We sell field and test equipment by catalogue to university labs and small survey firms. They ask for an octocopter, a drone with eight electric rotors, that lifts their own cameras and scanners and can be repaired in their own workshop.

1. Volume: 100 a year.
2. Payload: 5 kg, on four M4 screws at 100 x 100 mm, centred under the craft. Payloads reach 450 mm below that face, and from 100 mm below it they are up to 200 mm wide.
3. Hover: 0.29 h without payload and 10 minutes with it, with a fifth of the charge left. Power without payload is 1.2 kW, from a 44.4 V nominal supply. Customers' chargers take 22.2 V packs.
4. Full thrust of at least 1.8 times the weight with payload, for gusts. For noise, rotors turn at no more than 2,200 rpm.
5. At most 3.3 m across the turning rotors and 900 mm high. At most 17 kg with batteries and without payload.
6. Outdoor use, with showers. It stands on ground that slopes 15 degrees any way.
7. With payload, touching down at 0.5 m/s gives the payload no more than 3 g. After 1 m/s the craft is still fit to fly.
8. Steady pictures: the arms must not resonate at the rotors' hovering speed, with or without payload.
9. The pilot, and a person beside the craft, can each stop all rotors even if the flight software hangs. A broken stop wire must not stop it in flight.
10. One motor or one arm can be changed without taking the others off.
11. Parts and assembly up to 9,000 euros each; tooling up to 6,000 euros in all.

The designer's answer:

**What the numbers ask for**

I plan on 15 kg empty and 20 kg with payload. Each rotor then lifts 15 x 9.81 / 8 = 18.4 N in hover, or 24.5 N loaded. The hard cases are full thrust, a 1 m/s landing, and vibration at hover.

**Decisions**

1. **Propellers of 32 inches, on a 1,087 mm radius.** Neighbouring motors stand 832 mm apart, so the 813 mm discs clear each other by about 19 mm. They sweep 2,987 mm.
   - 28 inch propellers would allow shorter arms. For the 44 N each that 1.8 times the weight asks, they would need 2,200 x √(44/54) x (32/28)² = 2,590 rpm, over the limit.
   - 36 inch ones with the same gap need a 1,220 mm radius and sweep 3,355 mm, also over the limit.

2. **Direct drive.** A propeller gives 54 N at 2,200 rpm for 2.1 N m. A 56 rpm/V motor makes 0.17 N m per ampere, so that takes 12.3 A; the controller's 13.5 A limit gives 2.3 N m. Loaded hover takes 2.1 x 24.5 / 54 = 0.95 N m against 1.2 rated. Gearing would allow a smaller motor, but adds eight reductions to maintain.
   - Each shaft runs in two 6900 bearings. A 30 N wave washer pushes them up against a circlip, the way the lift pulls.
   - Rotors alternate in direction, so their torques cancel. A pin in each bell accepts only the propeller of the right hand.

3. **Two 22.2 V, 10 Ah packs in series.** They hold 444 Wh; four fifths of that at 1.2 kW lasts 0.296 h. A second pair would add 2.5 kg and break the 17 kg limit. The packs give 150 A, and eight controllers at their limit draw 108 A. They sit on top of the hub, because the payload has the underside.

4. **Arms tuned between idle and hover.** Hover is about 1,280 rpm (21 Hz) empty and 1,470 rpm (24.5 Hz) loaded; idle is 600 rpm (10 Hz). The first arm mode must lie between idle and hover.
   - A 25 x 2.5 mm high-modulus carbon tube has EI = 190 GPa x 11,321 mm⁴. Over 927 mm from the root clamp that gives 8.1 N/mm. With about 0.93 kg effective at the end, it rings at 14.9 Hz; give in the hub may lower this to about 13 Hz.
   - 7075 aluminium of the same section weighs about 0.5 kg against 0.29 kg, and rings near 9 Hz, beside idle.
   - Ordinary carbon at 120 GPa gives 11.8 Hz before the hub's give, which is too near idle.

5. **A hub of two thin plates.** Two 2 mm aluminium plates stand 28 mm apart. Tied together in shear, they are about 170 times as stiff in bending as one 4 mm plate (900 against 5.3 mm³ per unit width). Carbon plates would be lighter; the cost aim keeps the expensive laminate to arms and propellers. Each plate also has eight 32 x 9 mm edge slots.

6. **Arm roots that let go of one arm.** Two split clamps, 41 mm between centres, pass the arm's bending into the plates. An 11 g landing puts about 100 N m on the root, so each clamp sees about 2.4 kN. A bonded sleeve fills the gap between the plates' tongues, and an M3 cross bolt stops the tube from turning. Lead-ins on clamps, sleeve and the tube's nose let an arm slide into the closed hub.

7. **Two T legs leaning 30 degrees.** The track is 805 mm. With the centre of mass no higher than 650 mm, the craft tips sideways at about 32 degrees.
   - Upright legs at the same roots would tip at 7 degrees.
   - At a 15 degree lean the craft would stand, but the legs would be 89 mm from the centre where a payload needs 100. At 30 degrees they are at 118.
   - Legs are 25 x 1.5 mm and skids 25 x 2 mm, both 7075 tube. The springy skids take a normal landing. Beyond that, nylon shoes 13 mm above the floor touch and slide, and the legs splay.

8. **Motor mounts that stay level.** Two clamp pairs, 56 mm apart, hold a plate above the tube and a lid below it. The four motor screws lie beside the tube, so the motor comes off a closed mount. The speed controller sticks to the lid, inside a finned, drained housing with two screws of its own.

9. **Wiring inside the arms.** Two power wires and a signal pair run to each controller. The two bushes at the motor have 6.4 x 13 mm bores, which pass finished leads with their plugs. A hatch under the batteries opens the way to the arm plugs and main terminals. Seven deck cables pass a foam seal.

10. **A stop line that bypasses the flight controller.** Pulled low, it shorts the throttle lines and opens the power switch. The button closes it to ground, so a broken lead can't stop a flight. The pilot's stop sets a latch through the receiver. The button sits on the hub, 1.4 m inside the propellers' outer edge, so a person beside the craft holds a small stop radio, which comes in the box. Its own receiver, on the lower plate, sets the same latch, and does nothing when the link is lost.

**Making 100 a year**

- Laser-cut 6061 sheet: hub plates, hatch, motor plates and lids. Clinch nuts replace threads that 2 mm sheet can't hold.
- Milled 6061: 48 identical tube clamp halves per craft, inner clamps, saddles, housings and tees.
- Turned: motor bases, bells, sleeves and shafts; shaft journals are ground.
- Printed PA12: battery boxes, bushes, shoes, caps and antenna shell, which need no moulds.
- Cast A356: two leg brackets, whose leaning sockets would waste much solid stock. Sockets are bored afterwards.
- Bent tube for skids; moulded foam for bumpers, with 0.5 mm draft.
- Bought: arm tubes cut, drilled and slotted; balanced propellers, stators, magnet rings, bearings, packs, controllers and radios.

**Assembly**

1. Build each motor: bearings and stator into the base, then the rotor from above, then the end screw.
2. Bond sleeve, spacer and end bush to each tube, set in the two cable bushes, and draw the harness through.
3. Close the mount round the tube, add the motor, plug in the controller and fit its housing.
4. Bond skids and legs into their tees.
5. Fit inner clamps, ribs, brackets, board, stop receiver and legs to the lower plate. Close the hub with its clamp bolts slack.
6. Push in the arms and fit their cross bolts. Tighten the clamps with the motors on a levelling jig.
7. Plug in the arms, then fit power module, hatch, mast and radios.
8. Hook in the battery boxes and screw them down. Fit propellers, and battery plugs last.

**Check against the brief**

1. Volume: the processes suit 100 a year.
2. Payload: room met. Legs clear it by 18 mm a side, and its lowest point is 150 mm above the floor before landing stroke. The leg brackets reach between its screws, so its mount needs feet 9 mm high. Carrying 5 kg is to be tested.
3. Hover: missed without payload. The packs last 0.296 h at the 1.2 kW that I took for 15 kg, but the pieces come to 15.65 kg. So I work out 0.296 x (15/15.65)^1.5 = 0.278 h at most, and the cables come on top. Larger packs or a lighter craft have to be worked out, together with the four packs called for below. Power without payload is missed too: 1.2 x (15.65/15)^1.5 = 1.28 kW. Larger packs alone would raise it, so the craft must get lighter or its rotors more efficient. Loaded power is 1.2 x (20.65/15)^1.5 = 1.94 kW, which gives 11 minutes, to be tested. The 22.2 V packs suit the chargers.
4. Thrust: 8 x 54 / 203 = 2.1 times the weight at 2,200 rpm, to be tested. A drained pack gives less. Speed: to be tested. On a full pack the current limit alone would allow 2,200 x √(2.3/2.1) = 2,300 rpm; the flight controller therefore caps the throttle at 44.4 V over the pack's voltage. At 50.4 V that is 0.88, which leaves the motors the 44.4 V that turn them at 2,200 rpm, and the cap takes nothing from a drained pack.
5. Size met: 2,987 mm across and 787 mm high. Mass is 15.65 kg without cables, by the pieces' volumes and the stated weights of bought parts, and is to be weighed. Against the 15 kg that I planned on, it raises the hover speeds above by 2% and the loads by 4%.
6. Slope: met, 32 degrees sideways and more along the skids. Showers: to be tested. The hub's sides and motors are open, so the board is varnished after soldering, with its contacts masked.
7. Landing: to be tested. I estimate 2 g at 0.5 m/s, and 11 g with 22 mm of stroke at 1 m/s. At 11 g the arm sees about 310 MPa at its cross hole, taking a threefold concentration. The legs see about 240 MPa if the shoes slide with friction 0.3. On ice that friction is missing, and a hard landing could bend them, so a stronger leg tube has to be worked out before release.
8. Resonance: missed in twist, the rest to be tested by ringing one complete arm, then the whole craft. All arms swinging together against the hub may ring near 19 Hz, close under the empty hover at 21 Hz. Twisting of the arms, near 43 Hz, meets the two blades' beat at empty hover. The arm tubes must be well over (49/43)² = 1.3 times as stiff in twist, to ring above the loaded beat too; plies and wall have to be worked out together, so that bending stays clear of idle but gets no stiffer, which would lift the arms' common swing from 19 Hz to hover. The rotors pass the arm modes on the way up from idle.
9. Stops: both bypass the flight software, and both are to be tested. The button alone would miss the need of a person beside the craft, as reaching it means leaning over turning propellers; the hand-held radio works from outside them. A broken button lead or a flat battery in that radio goes unnoticed, so button and radio are both tried before every flight.
10. Repair: met for a motor. An arm also comes out alone, but the battery boxes and hatch come off first, and the new arm needs the levelling jig.
11. Cost: not costed. Quotes are needed for parts and assembly, against 9,000 euros, and for the tooling of brackets and bumpers, against 6,000. Sheet plates, printed nylon, one repeated clamp and carbon only where it counts serve it.

Safety with a failed pack is missed. The packs are in series, so losing one loses all power, and the craft falls. Four 22.2 V packs of at least 5 Ah must replace them as two series pairs side by side, each cut off alone if it fails. The power module for this has to be worked out: the present switch lets current back into the packs, so a sound pair would feed a failed one, and four plugs need more room. One pair of 5 Ah packs at 15 C gives 75 A, which carries loaded hover at 1,940 / 44.4 = 44 A but not eight controllers at their 108 A limit, so the flight controller must then hold the draw below 75 A.

One trade-off remains: the arms don't fold.

The model that follows doesn't have the arms that are stiffer in twist, the stronger leg tubes, the longer hover at 1.2 kW or the two separate pairs of packs yet, and its release waits for all four.

design.py (build123d, millimetres) builds the pieces and their assembly, and ends with product, the parts list, where each made piece names the folder of its shop programs. Its other words: bodies: what moves as one, the first standing still; joins: how the copies of a body hold; joints: a tree, each at 0 in the pose drawn; cables: drawn only; order: each copy with the way it comes from, and how far; show: about six seconds of the product at work; yearly: how many are made in a year; spec: the ratings, loads, sizes and flows of such a product; drives: what moves each axis; tools: tool points with their payload; balances: it walks, flies, swims or balances; tolerances: datums, sizes and fits that matter, by piece. Part 1 of 3:

FILE: design.py
"""Octocopter: eight direct-drive rotors on tube arms round a two-plate hub, on two splayed T legs."""
import math
from bisect import bisect

from build123d import *


UP = (Align.CENTER, Align.CENTER, Align.MIN)
DOWN = (Align.CENTER, Align.CENTER, Align.MAX)
SIDES = (1, -1)
M3, M3_CLEAR, M3_CORE, M3_CLINCH = 3, 3.4, 2.5, 4.2
M4, M4_CLEAR, M4_CORE, M4_CLINCH = 4, 4.5, 3.3, 5.4
M5, M5_CLEAR = 5, 5.3
LEAD_IN = 0.5
BOND, PRINT_PLAY = 0.2, 0.5  # play on the diameter: of a seat that is bonded to raw tube, and of a printed one
SPACER_TUBE_D = 5  # lets an M3 bolt clamp through solid metal
SET_SCREW_LENGTH = 4

ARMS, FIRST_ARM = 8, 22.5
ARM_ANGLES = [FIRST_ARM + k * 360 / ARMS for k in range(ARMS)]
ARM_Z, MOTOR_R = 616, 1087
TUBE_D = 25
ARM_WALL, LEG_WALL = 2.5, 1.5
ARM_BORE, LEG_BORE = TUBE_D - 2 * ARM_WALL, TUBE_D - 2 * LEG_WALL
ARM_START, ARM_LENGTH = 105, 1036
SLEEVE_D = 28
SLEEVE_NOSE = (0.8, 2.5)  # across and along: finds its way between the tongues
TUBE_BUSH_D, TUBE_BUSH_TIP_D, TUBE_BUSH_NOSE, TUBE_BUSH_DEPTH, TUBE_BUSH_BORE = 24.5, 20, 5, 6, 16
PLUG_HEAD, PLUG_DEPTH, PLUG_GRIP = 4, 13, 0.08

# Split clamps
CLAMP_T, CLAMP_W, CLAMP_BOLTS = 8, 40, 32
CLAMP_SPLIT = 1  # left open, so that the bolts squeeze the tube
CLAMP_LEAD_IN = 1
TENON, TENON_EDGE, MORTISE = (18, 4), 0.4, (18.5, 4.2)  # close along the arm, where the tenon is a shear key
INNER_CLAMP_R, INNER_CLAMP_T, CLAMP_SCREW_SUNK, CLAMP_SCREW_SEAT, KEY_HOLE = 115, 16, 3.5, 6, 4.5
ROOT_CLAMP_R, CROSS_BOLT_R = 160, 213

# Hub
HUB_FLATS, HUB_GAP, PLATE_T = 346, 28, 2
TONGUE_R, TONGUE_W, TONGUE_BLEND, TONGUE_CORNER = 225, 28, 12, 4
EDGE_SLOT, EDGE_SLOT_R = (32, 9), 158
HATCH, HATCH_Y, HATCH_CORNER, HATCH_PLAY = (120, 152), -2, 20, 0.3
SHELF_W, SHELF_Y, SHELF_CORNER = 44, -37, 4  # the upper plate reaches into the hatch, and carries the power module
PAYLOAD_BOLTS = (100, 100)  # 4 x M4 for the camera mount
AERIALS, AERIAL_HOLE = [(side * 12, -88) for side in SIDES], 5
HUB_BOTTOM, HUB_TOP = ARM_Z - HUB_GAP / 2 - PLATE_T, ARM_Z + HUB_GAP / 2 + PLATE_T
SLEEVE_START = ROOT_CLAMP_R + CLAMP_T / 2
SLEEVE_LENGTH = TONGUE_R - SLEEVE_START

# Motor mount; x runs outward from the motor's axis
MOUNT_LENGTH, MOUNT_CLAMPS = 92, 56
MOUNT_BOLTS = [(sx * MOUNT_CLAMPS / 2, sy * CLAMP_BOLTS / 2) for sx in SIDES for sy in SIDES]
MOTOR_PLATE_T, MOTOR_PLATE_W, MOTOR_PLATE_D, MOTOR_PLATE_CORNER = 3, 42, 56, 8
DRAIN_D, LIGHTENING_D, LIGHTENING_X = 16, 9, 38
WAY, WAY_CORNER, WAY_WALL = (6.4, 13), 1.6, 0.8  # the bore of both bushes passes a finished lead with its plug (5.3 x 11.9 at most)
WAY_SLOT = WAY_WALL + PRINT_PLAY / 2  # how far the slot for a bush lies outside its bore
LEAD_X, LEAD_BUSH_LENGTH, LEAD_BUSH_OUT, LEAD_SEAL_SQUEEZE, PHASE_WIRE = -19.5, 42, 1, 0.75, 2.1
HARNESS_X, HARNESS_BUSH_LENGTH, HARNESS_COLLAR = -38.5, 8, (1.5, 1.2)
HOUSING_W, HOUSING_H, HOUSING_CORNER, HOUSING_BOSS, HOUSING_BLEND = 34, 14.5, 6, 9, 3.5
HOUSING_BOLTS = [(0, side * CLAMP_BOLTS / 2) for side in SIDES]
HEAD_SLOT_W, HEAD_SLOT_DEPTH = 6.5, 2  # over the heads of the mount's bolts
HOUSING_WALL, POCKET_WAIST, POCKET_R = 1.5, 25, 3.5
POCKET_DEPTH, POCKET_BAY = HOUSING_H - HOUSING_WALL, (MOUNT_CLAMPS / 2 - HOUSING_BOSS, HOUSING_W - 2 * HOUSING_WALL)
FINS, FIN_T, FIN_PITCH, FIN_H, FIN_RAMP = 5, 2, 5.5, 5.5, 12
WEEP_D, WEEP_HOLES = 3, [(side * 36, side * FIN_PITCH / 2) for side in SIDES]
ESC, ESC_X, THERMAL_PAD_T = (38, 24, 11), 24, 0.5
ESC_PORTS = [(-5.9, -7.9), (5.7, -7.9), (-5.9, -2.7)]  # y and z of its supply, phase and signal sockets
PHASE_PLUG, PHASE_POLES, SIGNAL_PLUG, PLUG_NOSE = (10, 11.9, 5.3), 3.5, (6, 4.5, 3), 5

# Motor; z counts from the top of the motor plate
MOTOR_D, MOTOR_H = 84, 42
FOOT_D, FOOT_H, FLANGE_D, FLANGE_Z = 54, 7, 80, 4
MOTOR_FOOT_BOLTS = (24, 39)  # 4 x M4, whose heads and key pass beside tube and lid, so that a motor comes off a built mount
VENTS, VENT_R, VENT_W, VENT_SPAN = 6, 32.5, 9, 32
SHOULDER_D, TOWER_D, TOWER_H, THROAT_D = 30, 28, 32, 19
BEARING_BORE, BEARING_D, BEARING_W = 10, 22, 6  # 6900
BEARING_Z, SPACER_LENGTH, SPACER_D, SPACER_BORE, SPACER_FLANGE = 4.5, 12.5, 13, 10.2, (21, 1.5)
UPPER_BEARING_Z = BEARING_Z + BEARING_W + SPACER_LENGTH
STACK_TOP = UPPER_BEARING_Z + BEARING_W
CLIP_T, CLIP_SLOT, BORE_GROOVE_D = 1, 1.1, 23  # DIN 472
BORE_GROOVE_Z = STACK_TOP + CLIP_T - CLIP_SLOT
WAVE_D, WAVE_BORE, WAVE_T, WAVE_H, SHIM = 21.6, 17.8, 0.3, 1.2, (21.9, 16, 0.5)  # the wave washer is 2.06 high when free, and presses with 30 N
BORE_FLOOR = BEARING_Z - WAVE_H - SHIM[2]
STATOR_D, STATOR_Z, STATOR_H, STATOR_YOKE_D, STATOR_SLOTS, COIL_END = 76, 14, 15, 54, 36, 3
AIR_GAP, MAGNETS, MAGNET_T, MAGNET_W = 0.5, 42, 2, 4.6
RING_BORE = STATOR_D + 2 * (AIR_GAP + MAGNET_T)
STATOR_SEAT, RING_SEAT = TOWER_D - 0.05, RING_BORE - 0.05  # bonded, and close enough to keep the air gap even
RING_Z, RING_TOP = 10, 37
BELL_SEAT = 10.5  # a step over the journal, which so passes the bell untouched
BELL_UNDERSIDE, BELL_HUB_D, BELL_BORE = 33.5, 13, BELL_SEAT - 0.03
BELL_RIM_TOP, BELL_CROWN, SEAT_D = 38.5, 41, 36
WINDOWS, WINDOW_IN, WINDOW_OUT, SPOKE_W, WINDOW_CORNER = 6, 20, 37, 6, 3.5
SHAFT_END, SHAFT_STEP, SHAFT_TOP, SHAFT_EDGE, PILOT_D = BEARING_Z + 0.5, STACK_TOP + 1, 48.5, 0.3, 9.97
COLLAR_D, COLLAR_T, COLLAR_SUNK, COLLAR_ROOT = 14, 2, 0.2, 0.5
SHAFT_THREAD, SHAFT_HOLE, END_WASHER_T = 8, 11, 2
PROP_BOLT_CIRCLE = 23  # 10 mm pilot and 4 x M3, the usual seat of a 32 inch propeller

# Propeller of carbon laminate, 32 x 14 inch: 20 N at 1330 rpm in hover, 54 N and 2.1 N m at 2200 rpm; z counts from its seat
PROP_HUB_T, PROP_HUB_EDGE, PROP_BOLT_HOLE, PRESSURE_PLATE_D = 7, 0.2, 3.2, 33
STRAIGHT_EDGE, EDGE_LAND, CAMBER = -15, 0.9, 0.05
BLADE = [  # radius, y of the curved edge, z of the leading edge, z of the trailing edge, thickness, how far it is an aerofoil
    (6, 15, 4.6, 4.6, 4.2, 0),
    (22, 15, 4.6, 4.6, 4.2, 0),
    (40, 15.5, 5.2, 2.7, 4.2, 0.3),
    (55, 19, 6.3, -0.2, 4.2, 0.7),
    (80, 32, 8.5, -5, 4.2, 1),
    (110, 48, 10.5, -7.5, 4.2, 1),
    (137, 54, 11, -7.5, 4.2, 1),
    (170, 48, 12, -4.5, 4.1, 1),
    (210, 40, 12.5, -0.5, 3.9, 1),
    (260, 32, 12.5, 2.5, 3.6, 1),
    (330, 20, 11.7, 5.2, 2.9, 1),
    (380, 11, 10, 5.7, 2.3, 1),
    (406, 5, 9, 6, 2, 1),
]
BLADE_SECTIONS = 26
CLOCKWISE, ANTICLOCKWISE = -1, 1
HAND_PIN, HAND_PIN_SUNK, HAND_PIN_R = (2, 10), 7, {CLOCKWISE: 9.5, ANTICLOCKWISE: 14}  # a pin in the bell lets only the right hand seat
HAND_HOLE = (2.5, 4)  # blind, in the underside of the hub
ROTOR_UNBALANCE = {"bell": 3, "propeller": 4}  # g mm at most; with the pilot's play, G6.3 at 2200 rpm

# Landing gear
LEG_LEAN, LEG_ROOT_X, LEG_LENGTH = 30, 75, 629
BUMPER_D, BUMPER_LENGTH, BUMPER_EDGE, BUMPER_DRAFT = 52, 48, 3, 0.5
BUMPER_BORE, BUMPER_MOUTH = 23.6, 24.2  # stretched over the skid
SKID_LENGTH = 1290
SKID_WALL = 2
SKID_BOW, SKID_BOW_R = 0.6, 1000  # each half droops by this angle, and the craft's weight presses the skid straight
SKID_STRAIGHT = SKID_LENGTH / 2 - SKID_BOW_R * math.radians(SKID_BOW)
SKID_Z = BUMPER_D / 2 + (SKID_STRAIGHT - BUMPER_LENGTH / 2) * math.sin(math.radians(SKID_BOW)) + SKID_BOW_R * (1 - math.cos(math.radians(SKID_BOW)))
SKID_X = LEG_ROOT_X + (HUB_BOTTOM - SKID_Z) * math.tan(math.radians(LEG_LEAN))
LEG_REACH = (HUB_BOTTOM - SKID_Z) / math.cos(math.radians(LEG_LEAN))
CAP_D, CAP_TIP_D, CAP_H = 36, 20, 10
CAP_DEPTH, CAP_WALL = 14, 2
BRACKET, BRACKET_CORNER, BRACKET_BOLTS = (58, 60, 6), 5, (44, 46)
SOCKET_D, SOCKET_DROP, SOCKET_BORE, SOCKET_BLEND, BOSS_BLEND = 32, 44, 25.15, 2, 0.8
LEG_BOLT_AT, LEG_BOLT_HOLE, LEG_BOSS_D, LEG_BOSS_SPAN = 32, 4.03, 11, 34  # the hole is reamed through bracket and leg together, with the skids set parallel
RIB_LENGTH, RIB_T, RIB_WINDOW, RIB_THREAD = 56, 8, 20, 12
RIB_PIN, RIB_PIN_X, RIB_PIN_HOLE = (3, 10), 13.5, 9
TEE_W, TEE_SOCKET_D, TEE_H, TEE_BLEND = 32, 31, 50, 6.5
TEE_FLOOR, TEE_BORE, SKID_SEAT = 14.5, 25.15, 25.35  # the seat passes along the bowed skid
# With the payload the skids take 0.5 m/s in 15 of stroke and 2 g. Beyond that the shoes touch and slide, and the legs splay: 1 m/s takes 22 of stroke and 11 g
TEE_SOLE, TEE_PAD = 14.2, (13, 24, 3)  # a flat below the skid's axis and its rubber pad
SHOE_T, SHOE_DEPTH, SHOE_TOE, SHOE_TOE_GAP, SHOE_CORNER = 2, 19, 2, 0.6, 1.5
SHOE_SCREWS, SHOE_THREAD, SHOE_HOLE = [(side * 9, 11.5) for side in SIDES], 5, 6.5  # y and z on the tee's outer flank
LUG_W, LUG_X, LUG_Z, LUG_R = 16, 22, 40, 6
SLIT_W, SLIT_SAW_D, SLIT_SAW_X, SLIT_END = 1.5, 50, 34, 36
SOCKET_FLOOR = LEG_REACH - TEE_FLOOR - LEG_LENGTH

# Batteries
BOX, BOX_X, BOX_CORNER = (100, 166, 50), 70, 2.5
BOX_WALL, BOX_EAR, BOX_BOLT_Y, BOX_NOTCH = 1.6, (16, 16, 10.5), 91, (20, 42)
EAR_LIFT, EAR_SLEEVE_D, EAR_FLANGE = 0.5, 9, (13, 1.5)  # the sleeve stands out under the ear, so that the screw clamps metal only
EAR_SLEEVE_H, KEEPER, KEEPER_ROOM = BOX_EAR[2] + EAR_FLANGE[1], (6.5, 0.5), (7, 9)
BOX_NUT_SHANK, BOX_NUT_FLATS, BOX_NUT_H = (7.5, 1.5), 8, 4.3
TOE_Y, TOE_W, TOE_T, TOE_REACH, TOE_RIB_H, TOE_PLAY, TOE_SLOT_W = 72, 12, 3, 2.8, 16, 0.3, 7.5  # two toes hook under the deck
TOE_X = BOX[0] / 2 - BOX_WALL + TOE_T  # their outer face, from the middle of the box
PACK, GUARD_T = (95, 160, 40), 1  # leaves the cells 5 to swell before they meet a screw head
PACK_PAD, PACK_PAD_PITCH = (90, 16, 10), 71  # three strips, which the box squeezes to 7.4
PACK_Z = BOX[2] - BOX_WALL - PACK[2]

# Electronics on the hatch and the upper plate: width, length, height, and the y of the middle
POWER_MODULE, POWER_MODULE_Y = (36, 36, 18), -57
FLIGHT_CONTROLLER, FLIGHT_CONTROLLER_Y = (36, 56, 11), 11
RECEIVER, RECEIVER_Y = (34, 26, 9), 59
RADIO, RADIO_Y = (28, 58, 11), -136
STOP_RECEIVER, STOP_RECEIVER_Y = (22, 36, 10), 128  # on the lower plate, with its aerial through the edge slot
WHIP_AT, WHIP_TOP = (10, -43), 721
MODULE_PAD = (26, 18, 2)
POWER_BOLTS, POWER_FOOT_T = [(0, -71), (0, -44)], 4
BATTERY_PLUG, BATTERY_PLUG_X, BATTERY_PLUG_DEPTH, PULL_TAB = (12, 24, 22), 10, 10, (4, 19)
MAIN_X, MAIN_NECK_D, MAIN_NECK_HOLE = 8, 10.5, 11
MAIN_LEADS = [(side * MAIN_X, -60) for side in SIDES]
LUG_PALM, LUG_BARREL, LUG_REACH = (10, 2), (6.8, 9), 20.5
GROMMET_HOLE, GROMMET_BORE, GROMMET_D, GROMMET_LIP = 12, 8, 16, 2
LOOM_Y, RADIO_LEAD_Y = -27, -96
LOOM_SLOT, LOOM_SLOT_CORNER, LOOM_GUARD_WALL = (32, 7), 2, 1.5  # passes the plugs of the units on the deck
LOOM_SEAL_T, LOOM_SEAL_SQUEEZE = 2.5, 0.8
LOOM_WAYS = {"left aerial": (-13.2, 1.8), "satellite": (-9, 2), "module": (-4.6, 2.4), "receiver": (-0.2, 1.8), "loom": (4.4, 3), "telemetry": (9.2, 2),
             "right aerial": (13.2, 1.8)}  # x and diameter
BUTTON_Y, BUTTON_HOLE = 84, 12.2

# Satellite receiver on its mast
MAST_Y, MAST_D, MAST_BORE, TOP = 129, 7, 4, 787
MAST_FOOT_D, MAST_FOOT_T, MAST_NECK_D, MAST_NECK_H, MAST_BOLT_CIRCLE = 34, 3, 14, 28, 25
MAST_SEAT, MAST_LENGTH, MAST_LEAD_HOLE, MAST_SPIGOT = 8, 128, 8, (7.7, 3)
MAST_FLAT, MAST_SCREW_Z, MAST_NOTCH = (0.5, 17), 19, (3.4, 2, 1)  # depth and length; mouth, depth to the root's centre and its radius
DISC_D, DISC_TOP_D, DISH_Z, DISH_H, DISH_NECK_D = 54, 40, 760, 16, 11
SHELL_WALL, GNSS_D, GNSS_T, GNSS_PATCH = 1.5, 46, 1.6, (25, 25, 4)
GNSS_KEY, DISH_SPIGOT_H, BARB, BARB_Z, BARB_SPAN = (3, 2), 3, 0.4, 1.5, 14
DISH_FLOOR = HUB_TOP + MAST_SEAT + MAST_LENGTH - DISH_Z
CAP_RISE = TOP - DISH_Z - DISH_H

# Distribution board, between the plates
BOARD, BOARD_CORNER, BOARD_BOLTS, BOARD_HOLE, STANDOFF_H = (80, 124, 1.6), 4, (30, 70), 3.2, 8
BOARD_Z = HUB_BOTTOM + STANDOFF_H
BOARD_TOP = BOARD_Z + BOARD[2]
SIDE_SOCKET, END_SOCKET, SIDE_HEADER, END_HEADER = (28, 34), (26, 51), (33, 21.5), (23, 21.5)
LOOM_HEADER, LOOM_POLES, LOOM_PITCH, LOOM_HEADER_H = (0, 27), 12, 2.5, 9.8
PORTS = {"module": ((-15.5, 8.8), 6), "receiver": ((-2.5, -9.7), 4), "satellite": ((-12, -9.7), 3), "telemetry": ((-21, -9.7), 3), "button": ((20, 12.3), 2), "stop": ((-8, 46), 3)}  # place and poles
PORT_PITCH, PORT_H = 1.25, 7.3
XT30, XT30_POLES, XT30_HOLE, XT30_PLUG_LENGTH = (14, 10.2, 5.2), 5, 1.9, 10
TERMINALS, TERMINAL, TERMINAL_PINS, TERMINAL_HOLE = [(side * MAIN_X, -20) for side in SIDES], (10, 10, 7), 4.435, 1.85
HEADER_H = 8


def corners(size):
    """The four corners of a rectangular hole pattern."""
    return [(sx * size[0] / 2, sy * size[1] / 2) for sx in SIDES for sy in SIDES]


def polar(radius, angle, across=0):
    """The point at a radius and a bearing, and so far to the left of that line."""
    c, s = math.cos(math.radians(angle)), math.sin(math.radians(angle))
    return (radius * c - across * s, radius * s + across * c)


def bolt_circle(d, count, first=45):
    return [polar(d / 2, first + k * 360 / count) for k in range(count)]


def socket_place(angle):
    """Where the power socket and the signal header of an arm lie on the board, and the way that the socket faces."""
    x, y = polar(1, angle)
    sx, sy = math.copysign(1, x), math.copysign(1, y)
    socket, header, way = (SIDE_SOCKET, SIDE_HEADER, 90 - 90 * sx) if abs(x) > abs(y) else (END_SOCKET, END_HEADER, 90 * sy)
    return (sx * socket[0], sy * socket[1]), (sx * header[0], sy * header[1]), way


ARM_BOLTS = [*[(ROOT_CLAMP_R, side * CLAMP_BOLTS / 2) for side in SIDES], (CROSS_BOLT_R, 0)]
HUB_BOLTS = [polar(r, angle, across) for angle in ARM_ANGLES for r, across in ARM_BOLTS]
BOLT_HOLES, SCREW_HOLES = ([(x, side * CLAMP_BOLTS / 2) for side in SIDES] for x in (0, INNER_CLAMP_T - CLAMP_T))
INNER_BOLTS, CLAMP_SCREWS = ([polar(INNER_CLAMP_R + x, angle, y) for angle in ARM_ANGLES for x, y in pair] for pair in (BOLT_HOLES, SCREW_HOLES))
RIB_BOLTS = [(side * LEG_ROOT_X + x, y) for side in SIDES for x, y in corners(BRACKET_BOLTS)]
HATCH_BOLTS = [(x, y) for x, y in RIB_BOLTS if abs(x) < LEG_ROOT_X]
DECK_BOLTS = [at for at in RIB_BOLTS if at not in HATCH_BOLTS]
RIB_PINS = corners((2 * (LEG_ROOT_X + RIB_PIN_X), BRACKET_BOLTS[1]))
BOX_BOLTS = corners((2 * BOX_X, 2 * BOX_BOLT_Y))
MAST_HOLES = [polar(MAST_BOLT_CIRCLE / 2, angle) for angle in (90, 225, 315)]  # uneven, so that the compass faces one way only
MAST_BOLTS = [(x, y + MAST_Y) for x, y in MAST_HOLES]
MOTOR_BOLTS = corners(MOTOR_FOOT_BOLTS)
PROP_BOLTS = bolt_circle(PROP_BOLT_CIRCLE, 4)


def section(*points):
    """Half the section of a round piece, from (diameter, z) corners."""
    with BuildSketch(Plane.XZ) as half:
        Polygon(*[(d / 2, z) for d, z in points], align=None)
    return half.sketch


def holes(d, points):
    with BuildSketch() as pattern:
        with Locations(*points):
            Circle(d / 2)
    return pattern.sketch


def tube(d, bore, length, plane=Plane.XY):
    with BuildPart() as length_of_tube:
        with BuildSketch(plane):
            Circle(d / 2)
            Circle(bore / 2, mode=Mode.SUBTRACT)
        extrude(amount=length)
    return length_of_tube.part


def cable_way(margin, x=0):
    """The bore of a bush, which lies across the arm, and so much more all round."""
    with BuildSketch() as slot:
        with Locations((x, 0)):
            RectangleRounded(WAY[0] + 2 * margin, WAY[1] + 2 * margin, WAY_CORNER + margin)
    return slot.sketch


# ---------------------------------------------------------------- hub


def hub_outline():
    """An octagon with a tongue along each arm, a strap slot at each edge and a mortise for each root clamp."""
    with BuildSketch() as outline:
        RegularPolygon(HUB_FLATS / 2, ARMS, major_radius=False, rotation=FIRST_ARM)
        with PolarLocations(TONGUE_R / 2, ARMS, FIRST_ARM):
            Rectangle(TONGUE_R, TONGUE_W)
        fillet(outline.vertices().filter_by(lambda v: math.hypot(v.X, v.Y) < TONGUE_R), TONGUE_BLEND)
        fillet(outline.vertices().filter_by(lambda v: math.hypot(v.X, v.Y) > TONGUE_R), TONGUE_CORNER)
        with PolarLocations(EDGE_SLOT_R, ARMS):
            RectangleRounded(EDGE_SLOT[1], EDGE_SLOT[0], PLATE_T, mode=Mode.SUBTRACT)
        with PolarLocations(ROOT_CLAMP_R, ARMS, FIRST_ARM):
            SlotOverall(*MORTISE, rotation=90, mode=Mode.SUBTRACT)
    return outline.sketch


def make_lower_plate():
    with BuildPart() as plate:
        with BuildSketch():
            add(hub_outline())
            add(holes(M3_CLINCH, HUB_BOLTS + corners(BOARD_BOLTS)), mode=Mode.SUBTRACT)
            add(holes(M3_CLEAR, INNER_BOLTS), mode=Mode.SUBTRACT)
            add(holes(M4_CLEAR, RIB_BOLTS), mode=Mode.SUBTRACT)
            add(holes(RIB_PIN[0], RIB_PINS), mode=Mode.SUBTRACT)
            add(holes(M4_CLINCH, corners(PAYLOAD_BOLTS)), mode=Mode.SUBTRACT)
            add(holes(AERIAL_HOLE, AERIALS), mode=Mode.SUBTRACT)
        extrude(amount=PLATE_T)
    return plate.part


def hatch_outline():
    with BuildSketch() as outline:
        with Locations((0, HATCH_Y)):
            Rectangle(*HATCH)
        with Locations((0, SHELF_Y)):
            Rectangle(SHELF_W, HATCH[1], align=(Align.CENTER, Align.MAX), mode=Mode.SUBTRACT)
        fillet(outline.vertices().filter_by(lambda v: abs(v.X) < SHELF_W), SHELF_CORNER)
        fillet(outline.vertices().filter_by(lambda v: abs(v.X) > SHELF_W), HATCH_CORNER)
    return outline.sketch


def make_upper_plate():
    with BuildPart() as plate:
        with BuildSketch():
            add(hub_outline())
            add(offset(hatch_outline(), HATCH_PLAY, mode=Mode.PRIVATE), mode=Mode.SUBTRACT)
            add(holes(M3_CLEAR, HUB_BOLTS + INNER_BOLTS), mode=Mode.SUBTRACT)
            add(holes(KEY_HOLE, CLAMP_SCREWS), mode=Mode.SUBTRACT)
            add(holes(M4_CLEAR, DECK_BOLTS), mode=Mode.SUBTRACT)
            add(holes(RIB_PIN[0], RIB_PINS), mode=Mode.SUBTRACT)
            add(holes(BOX_NUT_SHANK[0], BOX_BOLTS), mode=Mode.SUBTRACT)
            with Locations(*corners((2 * (BOX_X + TOE_X + TOE_PLAY) - TOE_SLOT_W, 2 * TOE_Y))):
                RectangleRounded(TOE_SLOT_W, TOE_W + 2 * PLATE_T, PLATE_T / 2, mode=Mode.SUBTRACT)
            add(holes(M3_CLINCH, MAST_BOLTS + POWER_BOLTS), mode=Mode.SUBTRACT)
            add(holes(MAIN_NECK_HOLE, MAIN_LEADS), mode=Mode.SUBTRACT)
            add(holes(GROMMET_HOLE, [(0, RADIO_LEAD_Y)]), mode=Mode.SUBTRACT)
            add(holes(BUTTON_HOLE, [(0, BUTTON_Y)]), mode=Mode.SUBTRACT)
            add(holes(MAST_LEAD_HOLE, [(0, MAST_Y)]), mode=Mode.SUBTRACT)
        extrude(amount=PLATE_T)
    return plate.part


def round_loom_slot(margin):
    with BuildSketch() as slot:
        RectangleRounded(LOOM_SLOT[0] + 2 * margin, LOOM_SLOT[1] + 2 * margin, LOOM_SLOT_CORNER + margin)
    return slot.sketch


def make_hatch():
    """Lies flush on the leg ribs, under the batteries, and opens the way to the main terminals and the arms' plugs"""
    with BuildPart() as hatch:
        with BuildSketch():
            add(hatch_outline())
            with Locations((0, LOOM_Y)):
                add(round_loom_slot(LOOM_GUARD_WALL + PRINT_PLAY / 2), mode=Mode.SUBTRACT)
            add(holes(M4_CLEAR, HATCH_BOLTS), mode=Mode.SUBTRACT)
        extrude(amount=PLATE_T)
    return hatch.part


def make_loom_guard():
    """Keeps the signal cables off the hatch's edge"""
    with BuildPart() as guard:
        extrude(round_loom_slot(2 * LOOM_GUARD_WALL), amount=LOOM_GUARD_WALL)
        extrude(round_loom_slot(LOOM_GUARD_WALL), amount=-PLATE_T - LOOM_GUARD_WALL)
        extrude(round_loom_slot(0), amount=2 * PLATE_T, both=True, mode=Mode.SUBTRACT)
        ends = guard.faces().filter_by(Axis.Z).sort_by(Axis.Z)
        chamfer([edge for face in (ends[0], ends[-1]) for edge in face.inner_wires().edges()], LEAD_IN)
    return guard.part


def make_loom_seal():
    """Closed-cell foam, slit to each hole and squeezed into the guard round the cables, which keeps the rain out"""
    with BuildPart() as seal:
        with BuildSketch():
            add(round_loom_slot(LOOM_SEAL_SQUEEZE))
            for x, d in LOOM_WAYS.values():
                add(holes(d, [(x, 0)]), mode=Mode.SUBTRACT)
        extrude(amount=LOOM_SEAL_T)
    return seal.part


def clamp_half(thickness=CLAMP_T):
    """Half of a split clamp; the tube lies along x. A slack half rides up on the nose of the arm as that is pushed in."""
    near, far, mouth = -CLAMP_T / 2, thickness - CLAMP_T / 2, TUBE_D + 2 * CLAMP_LEAD_IN
    with BuildPart() as clamp:
        with BuildSketch(Plane.YZ.offset(near)):
            with Locations((0, CLAMP_SPLIT / 2)):
                Rectangle(CLAMP_W, (HUB_GAP - CLAMP_SPLIT) / 2, align=(Align.CENTER, Align.MIN))
        extrude(amount=thickness)
        bore = section((0, near), (mouth, near), (TUBE_D, near + CLAMP_LEAD_IN), (TUBE_D, far - CLAMP_LEAD_IN), (mouth, far), (0, far))
        revolve(bore.rotate(Axis.Y, 90), Axis.X, mode=Mode.SUBTRACT)
    return clamp.part


def make_inner_saddle():
    """Screwed to the lower plate before the hub is closed; the deck's bolts go into the other end of the same threads"""
    with BuildPart() as saddle:
        add(clamp_half(INNER_CLAMP_T))
        extrude(holes(M3, BOLT_HOLES + SCREW_HOLES), amount=HUB_GAP, dir=(0, 0, 1), mode=Mode.SUBTRACT)
    return saddle.part


def make_inner_clamp():
    """Two screws of its own keep it on the saddle while the deck is off, and are reached through the deck when that is on"""
    with BuildPart() as clamp:
        add(clamp_half(INNER_CLAMP_T))
        with Locations(*[(x, y, HUB_GAP / 2) for x, y in BOLT_HOLES]):
            Hole(M3_CLEAR / 2)
        with Locations(*[(x, y, HUB_GAP / 2) for x, y in SCREW_HOLES]):
            CounterBoreHole(M3_CLEAR / 2, CLAMP_SCREW_SEAT / 2, CLAMP_SCREW_SUNK)
    return clamp.part


def make_tube_clamp():
    """A half with a tenon that sets it in its plate: at the hub's corners and under the motors."""
    with BuildPart() as clamp:
        add(clamp_half())
        with Locations(*BOLT_HOLES):
            Hole(M3_CLEAR / 2)
        with BuildSketch(Plane.XY.offset(HUB_GAP / 2)):
            SlotOverall(*TENON, rotation=90)
        extrude(amount=PLATE_T)
        chamfer(clamp.faces().sort_by(Axis.Z)[-1].edges(), TENON_EDGE)
    return clamp.part


def make_leg_rib():
    """Ties the plates together over a leg bracket, so that both carry the leg's moment; a pin into each takes the shear"""
    with BuildPart() as rib:
        Box(RIB_LENGTH, RIB_T, HUB_GAP)
        Cylinder(RIB_WINDOW / 2, RIB_T, rotation=(90, 0, 0), mode=Mode.SUBTRACT)
        with GridLocations(BRACKET_BOLTS[0], 0, 2, 1):
            Hole(M4_CORE / 2)
            with Locations(*[(0, 0, side * (HUB_GAP - RIB_THREAD) / 2) for side in SIDES]):
                Cylinder(M4 / 2, RIB_THREAD, mode=Mode.SUBTRACT)
        with Locations(*[(RIB_PIN_X, 0, side * (HUB_GAP - RIB_PIN_HOLE) / 2) for side in SIDES]):
            Cylinder(RIB_PIN[0] / 2, RIB_PIN_HOLE, mode=Mode.SUBTRACT)
    return rib.part


def make_distribution_board():
    """Varnished after soldering, with its contacts masked"""
    with BuildPart() as board:
        with BuildSketch():
            RectangleRounded(*BOARD[:2], BOARD_CORNER)
            add(holes(BOARD_HOLE, corners(BOARD_BOLTS)), mode=Mode.SUBTRACT)
            with Locations(*TERMINALS), GridLocations(TERMINAL_PINS, TERMINAL_PINS, 3, 3):
                Circle(TERMINAL_HOLE / 2, mode=Mode.SUBTRACT)
            for at, _, way in map(socket_place, ARM_ANGLES):
                add(holes(XT30_HOLE, [Vector(at) + Vector(polar(0, way, side * XT30_POLES / 2)) for side in SIDES]), mode=Mode.SUBTRACT)
        extrude(amount=BOARD[2])
    return board.part


# ---------------------------------------------------------------- arm


def make_arm_tube():
    """Roll-wrapped carbon tube, which its supplier cuts to length, drills, slots and seals at the cuts.
    Most plies run along it; 45 degree and hoop plies bear twist and clamps, and a glass skin keeps the carbon off the aluminium"""
    motor = MOTOR_R - ARM_START
    with BuildPart() as arm:
        add(tube(TUBE_D, ARM_BORE, ARM_LENGTH, Plane.YZ))
        with Locations((CROSS_BOLT_R - ARM_START, 0)):
            Cylinder((SPACER_TUBE_D + BOND) / 2, TUBE_D, mode=Mode.SUBTRACT)
        extrude(cable_way(WAY_SLOT, motor + LEAD_X), amount=TUBE_D, both=True, mode=Mode.SUBTRACT)
        extrude(cable_way(WAY_SLOT, motor + HARNESS_X), amount=-TUBE_D, mode=Mode.SUBTRACT)
    return arm.part


def make_root_sleeve():
    """Bonded to the arm with flexible epoxy; it fills the room between the tongues and takes the cross bolt. Its outer end is z = 0."""
    bore, (taper, nose) = TUBE_D + BOND, SLEEVE_NOSE
    with BuildPart() as sleeve:
        revolve(section((bore, 0), (SLEEVE_D, 0), (SLEEVE_D, SLEEVE_LENGTH - nose), (SLEEVE_D - 2 * taper, SLEEVE_LENGTH), (bore, SLEEVE_LENGTH)))
        with Locations((0, 0, TONGUE_R - CROSS_BOLT_R)):
            Cylinder((SPACER_TUBE_D + BOND) / 2, SLEEVE_D, rotation=(0, 90, 0), mode=Mode.SUBTRACT)
    return sleeve.part


def make_cross_spacer():
    """Anodised against the carbon, and bonded through sleeve and arm: the cross bolt clamps it between the tongues, and the harness passes beside it"""
    return tube(SPACER_TUBE_D, M3_CLEAR, HUB_GAP)


def make_tube_bush():
    """Guards the harness at the arm's inner end; its nose opens the slack clamps"""
    d = ARM_BORE - PRINT_PLAY
    with BuildPart() as bush:
        revolve(section((TUBE_BUSH_BORE + 2 * LEAD_IN, -TUBE_BUSH_NOSE), (TUBE_BUSH_TIP_D, -TUBE_BUSH_NOSE), (TUBE_BUSH_D, -LEAD_IN), (TUBE_BUSH_D, 0), (d, 0),
                        (d, TUBE_BUSH_DEPTH - LEAD_IN), (d - 2 * LEAD_IN, TUBE_BUSH_DEPTH), (TUBE_BUSH_BORE, TUBE_BUSH_DEPTH), (TUBE_BUSH_BORE, LEAD_IN - TUBE_BUSH_NOSE)))
    return bush.part


def make_lead_bush():
    """Passes the phase leads with their plug, and would stop the mount from turning on the tube if its clamps slipped.
    Its lug lies between the tube and the motor plate"""
    with BuildPart() as bush:
        with BuildSketch():
            add(cable_way(WAY_WALL))
            add(cable_way(0), mode=Mode.SUBTRACT)
        extrude(amount=LEAD_BUSH_LENGTH)
        with Locations((WAY[0] / 2 + WAY_WALL, 0, LEAD_BUSH_OUT + PLATE_T + HUB_GAP)):
            Box(HARNESS_COLLAR[0], WAY[0], HARNESS_COLLAR[1], align=(Align.MIN, Align.CENTER, Align.MAX))
    return bush.part


def make_lead_seal():
    """Closed-cell foam, slit to each hole and squeezed into the lead bush; it pulls out when the motor is changed"""
    with BuildPart() as seal:
        with BuildSketch():
            add(cable_way(LEAD_SEAL_SQUEEZE))
            with GridLocations(0, PHASE_POLES, 1, 3):
                Circle(PHASE_WIRE / 2, mode=Mode.SUBTRACT)
        extrude(amount=LOOM_SEAL_T)
    return seal.part


def make_harness_bush():
    """Passes the arm's harness with its plugs, one after the other. Its collar lies between the lid and the tube"""
    with BuildPart() as bush:
        extrude(cable_way(WAY_WALL), amount=-PLATE_T)
        extrude(cable_way(WAY_WALL), amount=HARNESS_BUSH_LENGTH - PLATE_T)
        extrude(cable_way(WAY_WALL + HARNESS_COLLAR[0]), amount=HARNESS_COLLAR[1])
        extrude(cable_way(0), amount=HARNESS_BUSH_LENGTH, both=True, mode=Mode.SUBTRACT)
    return bush.part


def mount_mortises():
    with BuildSketch() as mortises:
        with GridLocations(MOUNT_CLAMPS, 0, 2, 1):
            SlotOverall(*MORTISE, rotation=90)
    return mortises.sketch


def make_motor_plate():
    with BuildPart() as plate:
        with BuildSketch() as flat:
            RectangleRounded(MOUNT_LENGTH, MOTOR_PLATE_W, MOTOR_PLATE_CORNER)
            Circle(MOTOR_PLATE_D / 2)
            fillet(flat.vertices().filter_by(lambda v: abs(math.hypot(v.X, v.Y) - MOTOR_PLATE_D / 2) < 0.01 and abs(v.Y) > 1), MOTOR_PLATE_CORNER)
            Circle(DRAIN_D / 2, mode=Mode.SUBTRACT)
            add(holes(M4_CLEAR, MOTOR_BOLTS), mode=Mode.SUBTRACT)
            add(holes(M3_CLINCH, MOUNT_BOLTS), mode=Mode.SUBTRACT)
            add(mount_mortises(), mode=Mode.SUBTRACT)
            add(cable_way(WAY_SLOT, LEAD_X), mode=Mode.SUBTRACT)
            add(holes(LIGHTENING_D, [(side * LIGHTENING_X, 0) for side in SIDES]), mode=Mode.SUBTRACT)
        extrude(amount=MOTOR_PLATE_T)
    return plate.part


def housing_outline():
    with BuildSketch() as outline:
        RectangleRounded(MOUNT_LENGTH, HOUSING_W, HOUSING_CORNER)
        add(holes(HOUSING_BOSS, MOUNT_BOLTS + HOUSING_BOLTS))
        fillet(outline.vertices().filter_by(lambda v: abs(abs(v.Y) - HOUSING_W / 2) < 0.01 and abs(v.X) < MOUNT_CLAMPS / 2 + HOUSING_BOSS), HOUSING_BLEND)
    return outline.sketch


def housing_pocket():
    """As narrow as the controller, with a bay between each two bosses."""
    with BuildSketch() as pocket:
        RectangleRounded(MOUNT_LENGTH - 2 * HOUSING_WALL, POCKET_WAIST, POCKET_R)
        with GridLocations(MOUNT_CLAMPS / 2, 0, 2, 1):
            RectangleRounded(*POCKET_BAY, POCKET_R)
    return pocket.sketch


def make_controller_lid():
    """Stays bolted to the clamps and carries the speed controller, whose plugs lie open once the housing is off."""
    with BuildPart() as lid:
        with BuildSketch():
            add(housing_outline())
            add(holes(M3_CLEAR, MOUNT_BOLTS), mode=Mode.SUBTRACT)
            add(holes(M3_CLINCH, HOUSING_BOLTS), mode=Mode.SUBTRACT)
            add(mount_mortises(), mode=Mode.SUBTRACT)
            add(cable_way(WAY_SLOT, HARNESS_X), mode=Mode.SUBTRACT)
            add(cable_way(WAY_SLOT, LEAD_X), mode=Mode.SUBTRACT)
        extrude(amount=PLATE_T)
    return lid.part


def make_controller_housing():
    """A finned, drained tray on two screws of its own, which carries off the lid's heat; its rim is z = 0."""
    with BuildPart() as housing:
        extrude(housing_outline(), amount=-HOUSING_H)
        with BuildSketch(Plane.XZ.offset(-FIN_T / 2)) as fin:
            Polygon((-MOUNT_LENGTH / 2, -HOUSING_H), (FIN_RAMP - MOUNT_LENGTH / 2, -HOUSING_H - FIN_H), (MOUNT_LENGTH / 2, -HOUSING_H - FIN_H), (MOUNT_LENGTH / 2, -HOUSING_H), align=None)
        blade = extrude(fin.sketch, amount=FIN_T, dir=(0, -1, 0), mode=Mode.PRIVATE)
        inside = extrude(housing_outline(), amount=-HOUSING_H - FIN_H, mode=Mode.PRIVATE)
        with GridLocations(0, FIN_PITCH, 1, FINS):
            add(blade)
        add(inside, mode=Mode.INTERSECT)
        extrude(housing_pocket(), amount=-POCKET_DEPTH, mode=Mode.SUBTRACT)
        with BuildSketch():
            with GridLocations(MOUNT_CLAMPS, 0, 2, 1):
                SlotCenterToCenter(CLAMP_BOLTS, HEAD_SLOT_W, rotation=90)
        extrude(amount=-HEAD_SLOT_DEPTH, mode=Mode.SUBTRACT)
        with Locations(*HOUSING_BOLTS):
            Hole(M3_CLEAR / 2)
        with Locations(*WEEP_HOLES):
            Hole(WEEP_D / 2)
    return housing.part


# ---------------------------------------------------------------- motor


def base_vents():
    with BuildSketch() as vents:
        for middle in [(k + 0.5) * 360 / VENTS for k in range(VENTS)]:
            SlotArc(Edge.make_circle(VENT_R, start_angle=middle - VENT_SPAN / 2, end_angle=middle + VENT_SPAN / 2), VENT_W)
    return vents.sketch


def make_motor_base():
    """Foot, vented flange, and the tower that carries the stator outside and both bearings inside.
    The lower outer ring slides in it: the wave washer pushes the pair up against the circlip, the way that the lift pulls."""
    with BuildPart() as base:
        revolve(section((THROAT_D, 0), (FOOT_D, 0), (FOOT_D, FLANGE_Z), (FLANGE_D, FLANGE_Z), (FLANGE_D, FOOT_H), (SHOULDER_D, FOOT_H), (SHOULDER_D, STATOR_Z),
                        (STATOR_SEAT, STATOR_Z), (STATOR_SEAT, TOWER_H - LEAD_IN), (STATOR_SEAT - 2 * LEAD_IN, TOWER_H), (BEARING_D + 2 * LEAD_IN, TOWER_H),
                        (BEARING_D, TOWER_H - LEAD_IN), (BEARING_D, BORE_FLOOR), (THROAT_D, BORE_FLOOR)))
        with Locations((0, 0, BORE_GROOVE_Z)):
            Cylinder(BORE_GROOVE_D / 2, CLIP_SLOT, align=UP, mode=Mode.SUBTRACT)
        extrude(base_vents(), amount=FOOT_H, dir=(0, 0, 1), mode=Mode.SUBTRACT)
        extrude(holes(M4, MOTOR_BOLTS), amount=FOOT_H, mode=Mode.SUBTRACT)
        extrude(cable_way(WAY_SLOT, LEAD_X), amount=FOOT_H, mode=Mode.SUBTRACT)
    return base.part


def bell_windows():
    with BuildSketch() as windows:
        Circle(WINDOW_OUT)
        Circle(WINDOW_IN, mode=Mode.SUBTRACT)
        with PolarLocations(WINDOW_OUT, WINDOWS):
            Rectangle(2 * WINDOW_OUT, SPOKE_W, mode=Mode.SUBTRACT)
        fillet(windows.vertices(), WINDOW_CORNER)
    return windows.sketch


def make_motor_bell():
    """Six spokes from the magnet ring's spigot to the propeller seat."""
    recess = COLLAR_D + LEAD_IN
    with BuildPart() as bell:
        revolve(section((BELL_BORE, STACK_TOP), (BELL_HUB_D, STACK_TOP), (BELL_HUB_D, BELL_UNDERSIDE), (RING_SEAT - 2 * LEAD_IN, BELL_UNDERSIDE),
                        (RING_SEAT, BELL_UNDERSIDE + LEAD_IN), (RING_SEAT, RING_TOP), (MOTOR_D, RING_TOP), (MOTOR_D, BELL_RIM_TOP), (SEAT_D, BELL_CROWN), (SEAT_D, MOTOR_H),
                        (recess, MOTOR_H), (recess, MOTOR_H - COLLAR_T), (BELL_BORE + 2 * LEAD_IN, MOTOR_H - COLLAR_T), (BELL_BORE, MOTOR_H - COLLAR_T - LEAD_IN)))
        extrude(bell_windows(), amount=MOTOR_H, dir=(0, 0, 1), mode=Mode.SUBTRACT)
        extrude(holes(M3, PROP_BOLTS), amount=MOTOR_H, mode=Mode.SUBTRACT)
        with Locations(*[(r, 0, MOTOR_H) for r in HAND_PIN_R.values()]):
            Hole(HAND_PIN[0] / 2, HAND_PIN_SUNK)
    return bell.part


def make_motor_shaft():
    """The end screw clamps inner rings, spacer and bell against the collar; the pilot above it centres the propeller"""
    d, under, over = BEARING_BORE, MOTOR_H - COLLAR_T, MOTOR_H - COLLAR_SUNK
    with BuildPart() as shaft:
        revolve(section((0, SHAFT_END), (d - 2 * SHAFT_EDGE, SHAFT_END), (d, SHAFT_END + SHAFT_EDGE), (d, SHAFT_STEP), (BELL_SEAT, SHAFT_STEP + 2 * LEAD_IN), (BELL_SEAT, under),
                        (COLLAR_D, under), (COLLAR_D, over), (PILOT_D, over), (PILOT_D, SHAFT_TOP - LEAD_IN), (PILOT_D - 2 * LEAD_IN, SHAFT_TOP), (0, SHAFT_TOP)))
        fillet(shaft.edges().filter_by(GeomType.CIRCLE).filter_by_position(Axis.Z, under - 0.1, over + 0.1).sort_by(SortBy.RADIUS)[:2], COLLAR_ROOT)
        with Locations((0, 0, SHAFT_END)):
            Cylinder(M4_CORE / 2, SHAFT_HOLE, align=UP, mode=Mode.SUBTRACT)
            Cylinder(M4 / 2, SHAFT_THREAD, align=UP, mode=Mode.SUBTRACT)
    return shaft.part


def make_bearing_spacer():
    """Between the inner rings, so that the shaft is pressed in against them and not through the balls; its flange keeps it in line until then"""
    with BuildPart() as spacer:
        add(tube(SPACER_D, SPACER_BORE, SPACER_LENGTH))
        chamfer(spacer.edges().filter_by(GeomType.CIRCLE).sort_by(SortBy.RADIUS)[:2], SHAFT_EDGE)
        add(tube(SPACER_FLANGE[0], SPACER_D, SPACER_FLANGE[1], Plane.XY.offset((SPACER_LENGTH - SPACER_FLANGE[1]) / 2)))
    return spacer.part


def make_end_washer():
    """Bears on the lower inner ring only"""
    return tube(SPACER_D, M4_CLEAR, END_WASHER_T)

# ---------------------------------------------------------------- propeller


def blade_row(r):
    """BLADE at any radius, on smooth curves that don't overshoot its rows."""
    radii = [row[0] for row in BLADE]
    rates = [[(v - u) / (b[0] - a[0]) for u, v in zip(a, b)] for a, b in zip(BLADE, BLADE[1:])]
    slopes = [rates[0], *([2 * p * q / (p + q) if p * q > 0 else 0 for p, q in zip(a, b)] for a, b in zip(rates, rates[1:])), rates[-1]]
    k = min(max(bisect(radii, r) - 1, 0), len(BLADE) - 2)
    h = radii[k + 1] - radii[k]
    t = min(max((r - radii[k]) / h, 0), 1)
    return [(1 + 2 * t) * (1 - t) ** 2 * a + t * (1 - t) ** 2 * h * p + t * t * (3 - 2 * t) * b + t * t * (t - 1) * h * q
            for a, b, p, q in zip(BLADE[k], BLADE[k + 1], slopes[k], slopes[k + 1])]


def blade_point(r, u, hand, face):
    """The point at the share u of the chord from the leading edge: face 1 on top, -1 below, 0 on the mean line.
    Both hands have one plan outline; the straight edge leads when it turns clockwise, the curved edge when it turns anticlockwise"""
    _, curved, z_lead, z_trail, thick, foil = blade_row(r)
    y_lead, y_trail = (STRAIGHT_EDGE, curved) if hand == CLOCKWISE else (curved, STRAIGHT_EDGE)
    mean = z_lead + (z_trail - z_lead) * u + 4 * CAMBER * foil * (curved - STRAIGHT_EDGE) * u * (1 - u)
    fullness = foil * 2.6 * math.sqrt(u) * (1 - u) + (1 - foil) * math.sqrt(1 - (2 * u - 1) ** 4)
    return Vector(r, y_lead + (y_trail - y_lead) * u, mean + face * (EDGE_LAND + (thick - EDGE_LAND) * fullness) / 2)


BLADE_RADII = [BLADE[0][0] + (BLADE[-1][0] - BLADE[0][0]) * k / (BLADE_SECTIONS - 1) for k in range(BLADE_SECTIONS)]
CHORD_SHARES = [0, 0.03, 0.1, 0.22, 0.4, 0.6, 0.78, 0.9, 0.97, 1]


def blade(hand):
    sections = []
    for r in BLADE_RADII:
        top, under = ([blade_point(r, u, hand, face) for u in CHORD_SHARES] for face in SIDES)
        skins = [Edge.make_spline(points, parameters=list(range(len(points)))) for points in (top, under[::-1])]
        sections.append(Wire([skins[0], Edge.make_line(top[-1], under[-1]), skins[1], Edge.make_line(under[0], top[0])]))
    return Solid.make_loft(sections)


def propeller(hand):
    """Bought balanced: two twisted blades of carbon skins on foam, on a hub of solid laminate that the pressure plate clamps with 11 MPa.
    Its blind holes take the pin of a motor of its own hand only."""
    with BuildPart() as prop:
        revolve(section((0, 0), (SEAT_D - 2 * PROP_HUB_EDGE, 0), (SEAT_D, BLADE[0][2]), (SEAT_D - 2 * PROP_HUB_EDGE, PROP_HUB_T), (0, PROP_HUB_T)))
        with PolarLocations(0, 2):
            add(blade(hand))
        with PolarLocations(HAND_PIN_R[hand], 2):
            Cylinder(HAND_HOLE[0] / 2, HAND_HOLE[1], align=UP, mode=Mode.SUBTRACT)
        Hole(BEARING_BORE / 2, 2 * PROP_HUB_T)
        Cone(BEARING_BORE / 2 + LEAD_IN, BEARING_BORE / 2, LEAD_IN, align=UP, mode=Mode.SUBTRACT)
        with Locations(*PROP_BOLTS):
            Hole(PROP_BOLT_HOLE / 2, 2 * PROP_HUB_T)
    return prop.part


def make_propeller_cw():
    return propeller(CLOCKWISE)


def make_propeller_ccw():
    return propeller(ANTICLOCKWISE)


def make_pressure_plate():
    with BuildPart() as plate:
        with BuildSketch():
            Circle(PRESSURE_PLATE_D / 2)
            Circle(BEARING_BORE / 2, mode=Mode.SUBTRACT)
            add(holes(M3_CLEAR, PROP_BOLTS), mode=Mode.SUBTRACT)
        extrude(amount=MOTOR_PLATE_T)
    return plate.part


# ---------------------------------------------------------------- landing gear

LEG_WAY = Vector(math.sin(math.radians(LEG_LEAN)), 0, -math.cos(math.radians(LEG_LEAN)))
SOCKET = Plane(origin=(0, 0, 0), x_dir=(0, 1, 0), z_dir=LEG_WAY)
SKID_KNEES = [Pos(0, 0, -SKID_BOW_R) * Rot(end * SKID_BOW, 0, 0) * Pos(0, 0, SKID_BOW_R) * Rot(end * 90, 0, 0) for end in SIDES]  # where each straight half begins; z runs out along it


def bracket_body():
    """The flange and the leaning socket, whose mouth is level."""
    with BuildPart() as body:
        with Locations(SOCKET):
            Cylinder(SOCKET_D / 2, 4 * SOCKET_DROP)
        with BuildSketch():
            RectangleRounded(*BRACKET[:2], BRACKET_CORNER)
        extrude(amount=-BRACKET[2])
        with Locations(LEG_WAY * LEG_BOLT_AT):
            Cylinder(LEG_BOSS_D / 2, LEG_BOSS_SPAN, rotation=(90, 0, 0))
        Box(4 * SOCKET_DROP, 4 * SOCKET_DROP, SOCKET_DROP, align=DOWN, mode=Mode.INTERSECT)
        fillet(body.edges().filter_by(GeomType.ELLIPSE).filter_by_position(Axis.Z, -BRACKET[2] - 1, -1), SOCKET_BLEND)
        fillet(body.edges().filter_by(GeomType.BSPLINE).filter_by(lambda e: e.center().Z < -LEG_BOLT_AT / 2), BOSS_BLEND)
    return body.part


def make_leg_bracket():
    """Cast and heat treated to T6. The leg is bonded into the socket, and the cross bolt sets it while the glue cures."""
    with BuildPart() as bracket:
        add(bracket_body())
        with Locations(SOCKET.offset(SOCKET_FLOOR)):
            Cylinder(SOCKET_BORE / 2, 2 * SOCKET_DROP, align=UP, mode=Mode.SUBTRACT)
        with Locations(LEG_WAY * LEG_BOLT_AT):
            Cylinder(LEG_BOLT_HOLE / 2, LEG_BOSS_SPAN, rotation=(90, 0, 0), mode=Mode.SUBTRACT)
        extrude(holes(M4_CLEAR, corners(BRACKET_BOLTS)), amount=-BRACKET[2], mode=Mode.SUBTRACT)
    return bracket.part


def make_leg_tube():
    with BuildPart() as leg:
        add(tube(TUBE_D, LEG_BORE, LEG_LENGTH))
        with Locations((0, 0, LEG_LENGTH + SOCKET_FLOOR - LEG_BOLT_AT)):
            Cylinder(LEG_BOLT_HOLE / 2, TUBE_D, rotation=(90, 0, 0), mode=Mode.SUBTRACT)
    return leg.part


def make_skid_tube():
    """Lies along y, with one slight bend in the middle, inside the tee."""
    knees, ends = ([(knee * Pos(0, 0, length)).position for knee in SKID_KNEES] for length in (0, SKID_STRAIGHT))
    with BuildPart() as skid:
        with BuildLine() as path:
            Line(ends[0], knees[0])
            ThreePointArc(knees[0], (0, 0, 0), knees[1])
            Line(knees[1], ends[1])
        with BuildSketch(Plane(SKID_KNEES[0]).offset(SKID_STRAIGHT)):
            Circle(TUBE_D / 2)
            Circle(TUBE_D / 2 - SKID_WALL, mode=Mode.SUBTRACT)
        sweep(path=path.line)
    return skid.part


def tee_side():
    """The tee seen along the skid: a round foot with a level sole, the socket and the lug."""
    half = TEE_W / 2
    with BuildSketch() as side:
        Circle(half)
        Rectangle(TEE_W, TEE_H, align=(Align.CENTER, Align.MIN))
        with Locations((0, LUG_Z - LUG_R)):
            Rectangle(LUG_X + LUG_R, TEE_H - LUG_Z + LUG_R, align=(Align.MIN, Align.MIN))
        fillet(side.vertices().filter_by(lambda v: v.X > LUG_X), LUG_R - 1)
        fillet(side.vertices().filter_by(lambda v: abs(v.X - half) + abs(v.Y - LUG_Z + LUG_R) < 0.01), TEE_BLEND)
        with PolarLocations(TEE_SOLE, 1, LEG_LEAN - 90):
            Rectangle(half, TEE_W, align=(Align.MIN, Align.CENTER), mode=Mode.SUBTRACT)
    return side.sketch


def tee_top():
    """The tee seen along the leg: the socket, blended into the lug."""
    with BuildSketch() as top:
        Circle(TEE_SOCKET_D / 2)
        Rectangle(LUG_X + LUG_R + 1, LUG_W, align=(Align.MIN, Align.CENTER))
        fillet(top.vertices().filter_by(lambda v: 0 < v.X < LUG_X and abs(v.Y) > 1), TEE_BLEND)
    return top.sketch


def make_skid_tee():
    """The skid lies along y and the leg along z. Both are bonded in; the set screw and the slit lug hold them while the glue cures, and after."""
    with BuildPart() as tee:
        with BuildSketch(Plane.XZ):
            add(tee_side())
        extrude(amount=TEE_W / 2, both=True)
        with BuildSketch(Plane.XY.offset(TEE_W / 2)):
            Rectangle(2 * TEE_H, 2 * TEE_H)
            add(tee_top(), mode=Mode.SUBTRACT)
        extrude(amount=TEE_H, mode=Mode.SUBTRACT)
        Cylinder(SKID_SEAT / 2, TEE_W, rotation=(90, 0, 0), mode=Mode.SUBTRACT)
        with Locations((0, 0, TEE_FLOOR)):
            Cylinder(TEE_BORE / 2, TEE_H, align=UP, mode=Mode.SUBTRACT)
        with BuildSketch(Plane.XZ):
            with Locations((SLIT_SAW_X, SLIT_END + TEE_H / 2)):
                SlotCenterToCenter(TEE_H, SLIT_SAW_D, rotation=90)
        extrude(amount=SLIT_W / 2, both=True, mode=Mode.SUBTRACT)
        with Locations((LUG_X, 0, LUG_Z)):
            Cylinder(M4 / 2, LUG_W, rotation=(90, 0, 0), mode=Mode.SUBTRACT)
            Cylinder(M4_CLEAR / 2, LUG_W, rotation=(-90, 0, 0), align=UP, mode=Mode.SUBTRACT)
        Cylinder(M3 / 2, TEE_W, rotation=(0, 90, 0), align=DOWN, mode=Mode.SUBTRACT)
        with Locations(Plane.YZ.offset(-TEE_W / 2)), Locations(*SHOE_SCREWS):
            Cylinder(M3_CORE / 2, SHOE_HOLE, align=UP, mode=Mode.SUBTRACT)
            Cylinder(M3 / 2, SHOE_THREAD, align=UP, mode=Mode.SUBTRACT)
    return tee.part


def make_tee_pad():
    """Shut in between the tee and its shoe, where it softens the touch"""
    return case(TEE_PAD, edge=0)


def shoe_side(margin):
    """The room inside the shoe, seen along the skid, and so much more all round: a round heel, a level sole and an upturned toe."""
    half = TEE_W / 2
    with BuildSketch(Plane.XZ) as side:
        with Locations((-half - margin, -SHOE_DEPTH - margin)):
            Rectangle(TEE_W + SHOE_TOE_GAP + 2 * margin, SHOE_DEPTH + margin + half, align=(Align.MIN, Align.MIN))
        fillet(side.vertices().sort_by_distance((-half, -SHOE_DEPTH))[0], half + margin)
        with PolarLocations(TEE_SOLE + TEE_PAD[2] + margin, 1, LEG_LEAN - 90):
            Rectangle(half, TEE_W, align=(Align.MIN, Align.CENTER), mode=Mode.SUBTRACT)
        fillet(side.vertices().filter_by(lambda v: v.X > 0.1 and v.Y < 0), SHOE_CORNER + margin)
    return side.sketch


def make_tee_shoe():
    """A nylon runner, screwed to the tee's outer flank and sprung against the pad. It slides on paving (friction 0.3), so that the leg can splay"""
    with BuildPart() as shoe:
        extrude(shoe_side(SHOE_T), amount=TEE_W / 2, both=True)
        extrude(shoe_side(0), amount=TEE_W / 2, both=True, mode=Mode.SUBTRACT)
        with Locations((0, 0, SHOE_TOE)):
            Box(TEE_W, TEE_W, TEE_W, align=(Align.MIN, Align.CENTER, Align.MIN), mode=Mode.SUBTRACT)
        with BuildSketch(Plane.YZ.offset(-TEE_W / 2)):
            add(holes(M3_CLEAR, SHOE_SCREWS))
            Circle(KEY_HOLE / 2)  # over the skid's set screw
        extrude(amount=-SHOE_T, mode=Mode.SUBTRACT)
    return shoe.part


def make_bumper():
    """Firm closed-cell foam, which gives about 1 under the loaded craft."""
    half = BUMPER_LENGTH / 2
    end = BUMPER_D - 2 * BUMPER_DRAFT
    with BuildPart() as bumper:
        revolve(section((BUMPER_MOUTH, -half), (end, -half), (BUMPER_D, 0), (end, half), (BUMPER_MOUTH, half), (BUMPER_BORE, 0)))
        fillet(bumper.edges().filter_by(GeomType.CIRCLE).filter_by(lambda e: abs(e.radius - end / 2) < 0.01), BUMPER_EDGE)
    return bumper.part


def make_skid_cap():
    """Shuts the skid and keeps the bumper on."""
    d = TUBE_D - 2 * SKID_WALL - PRINT_PLAY
    with BuildPart() as cap:
        revolve(section((d - 2 * CAP_WALL, -CAP_DEPTH), (d - 2 * LEAD_IN, -CAP_DEPTH), (d, LEAD_IN - CAP_DEPTH), (d, 0), (CAP_D, 0), (CAP_D, CAP_WALL), (CAP_TIP_D, CAP_H),
                        (0, CAP_H), (0, CAP_H - CAP_WALL), (d - 2 * CAP_WALL, CAP_H - CAP_WALL)))
    return cap.part
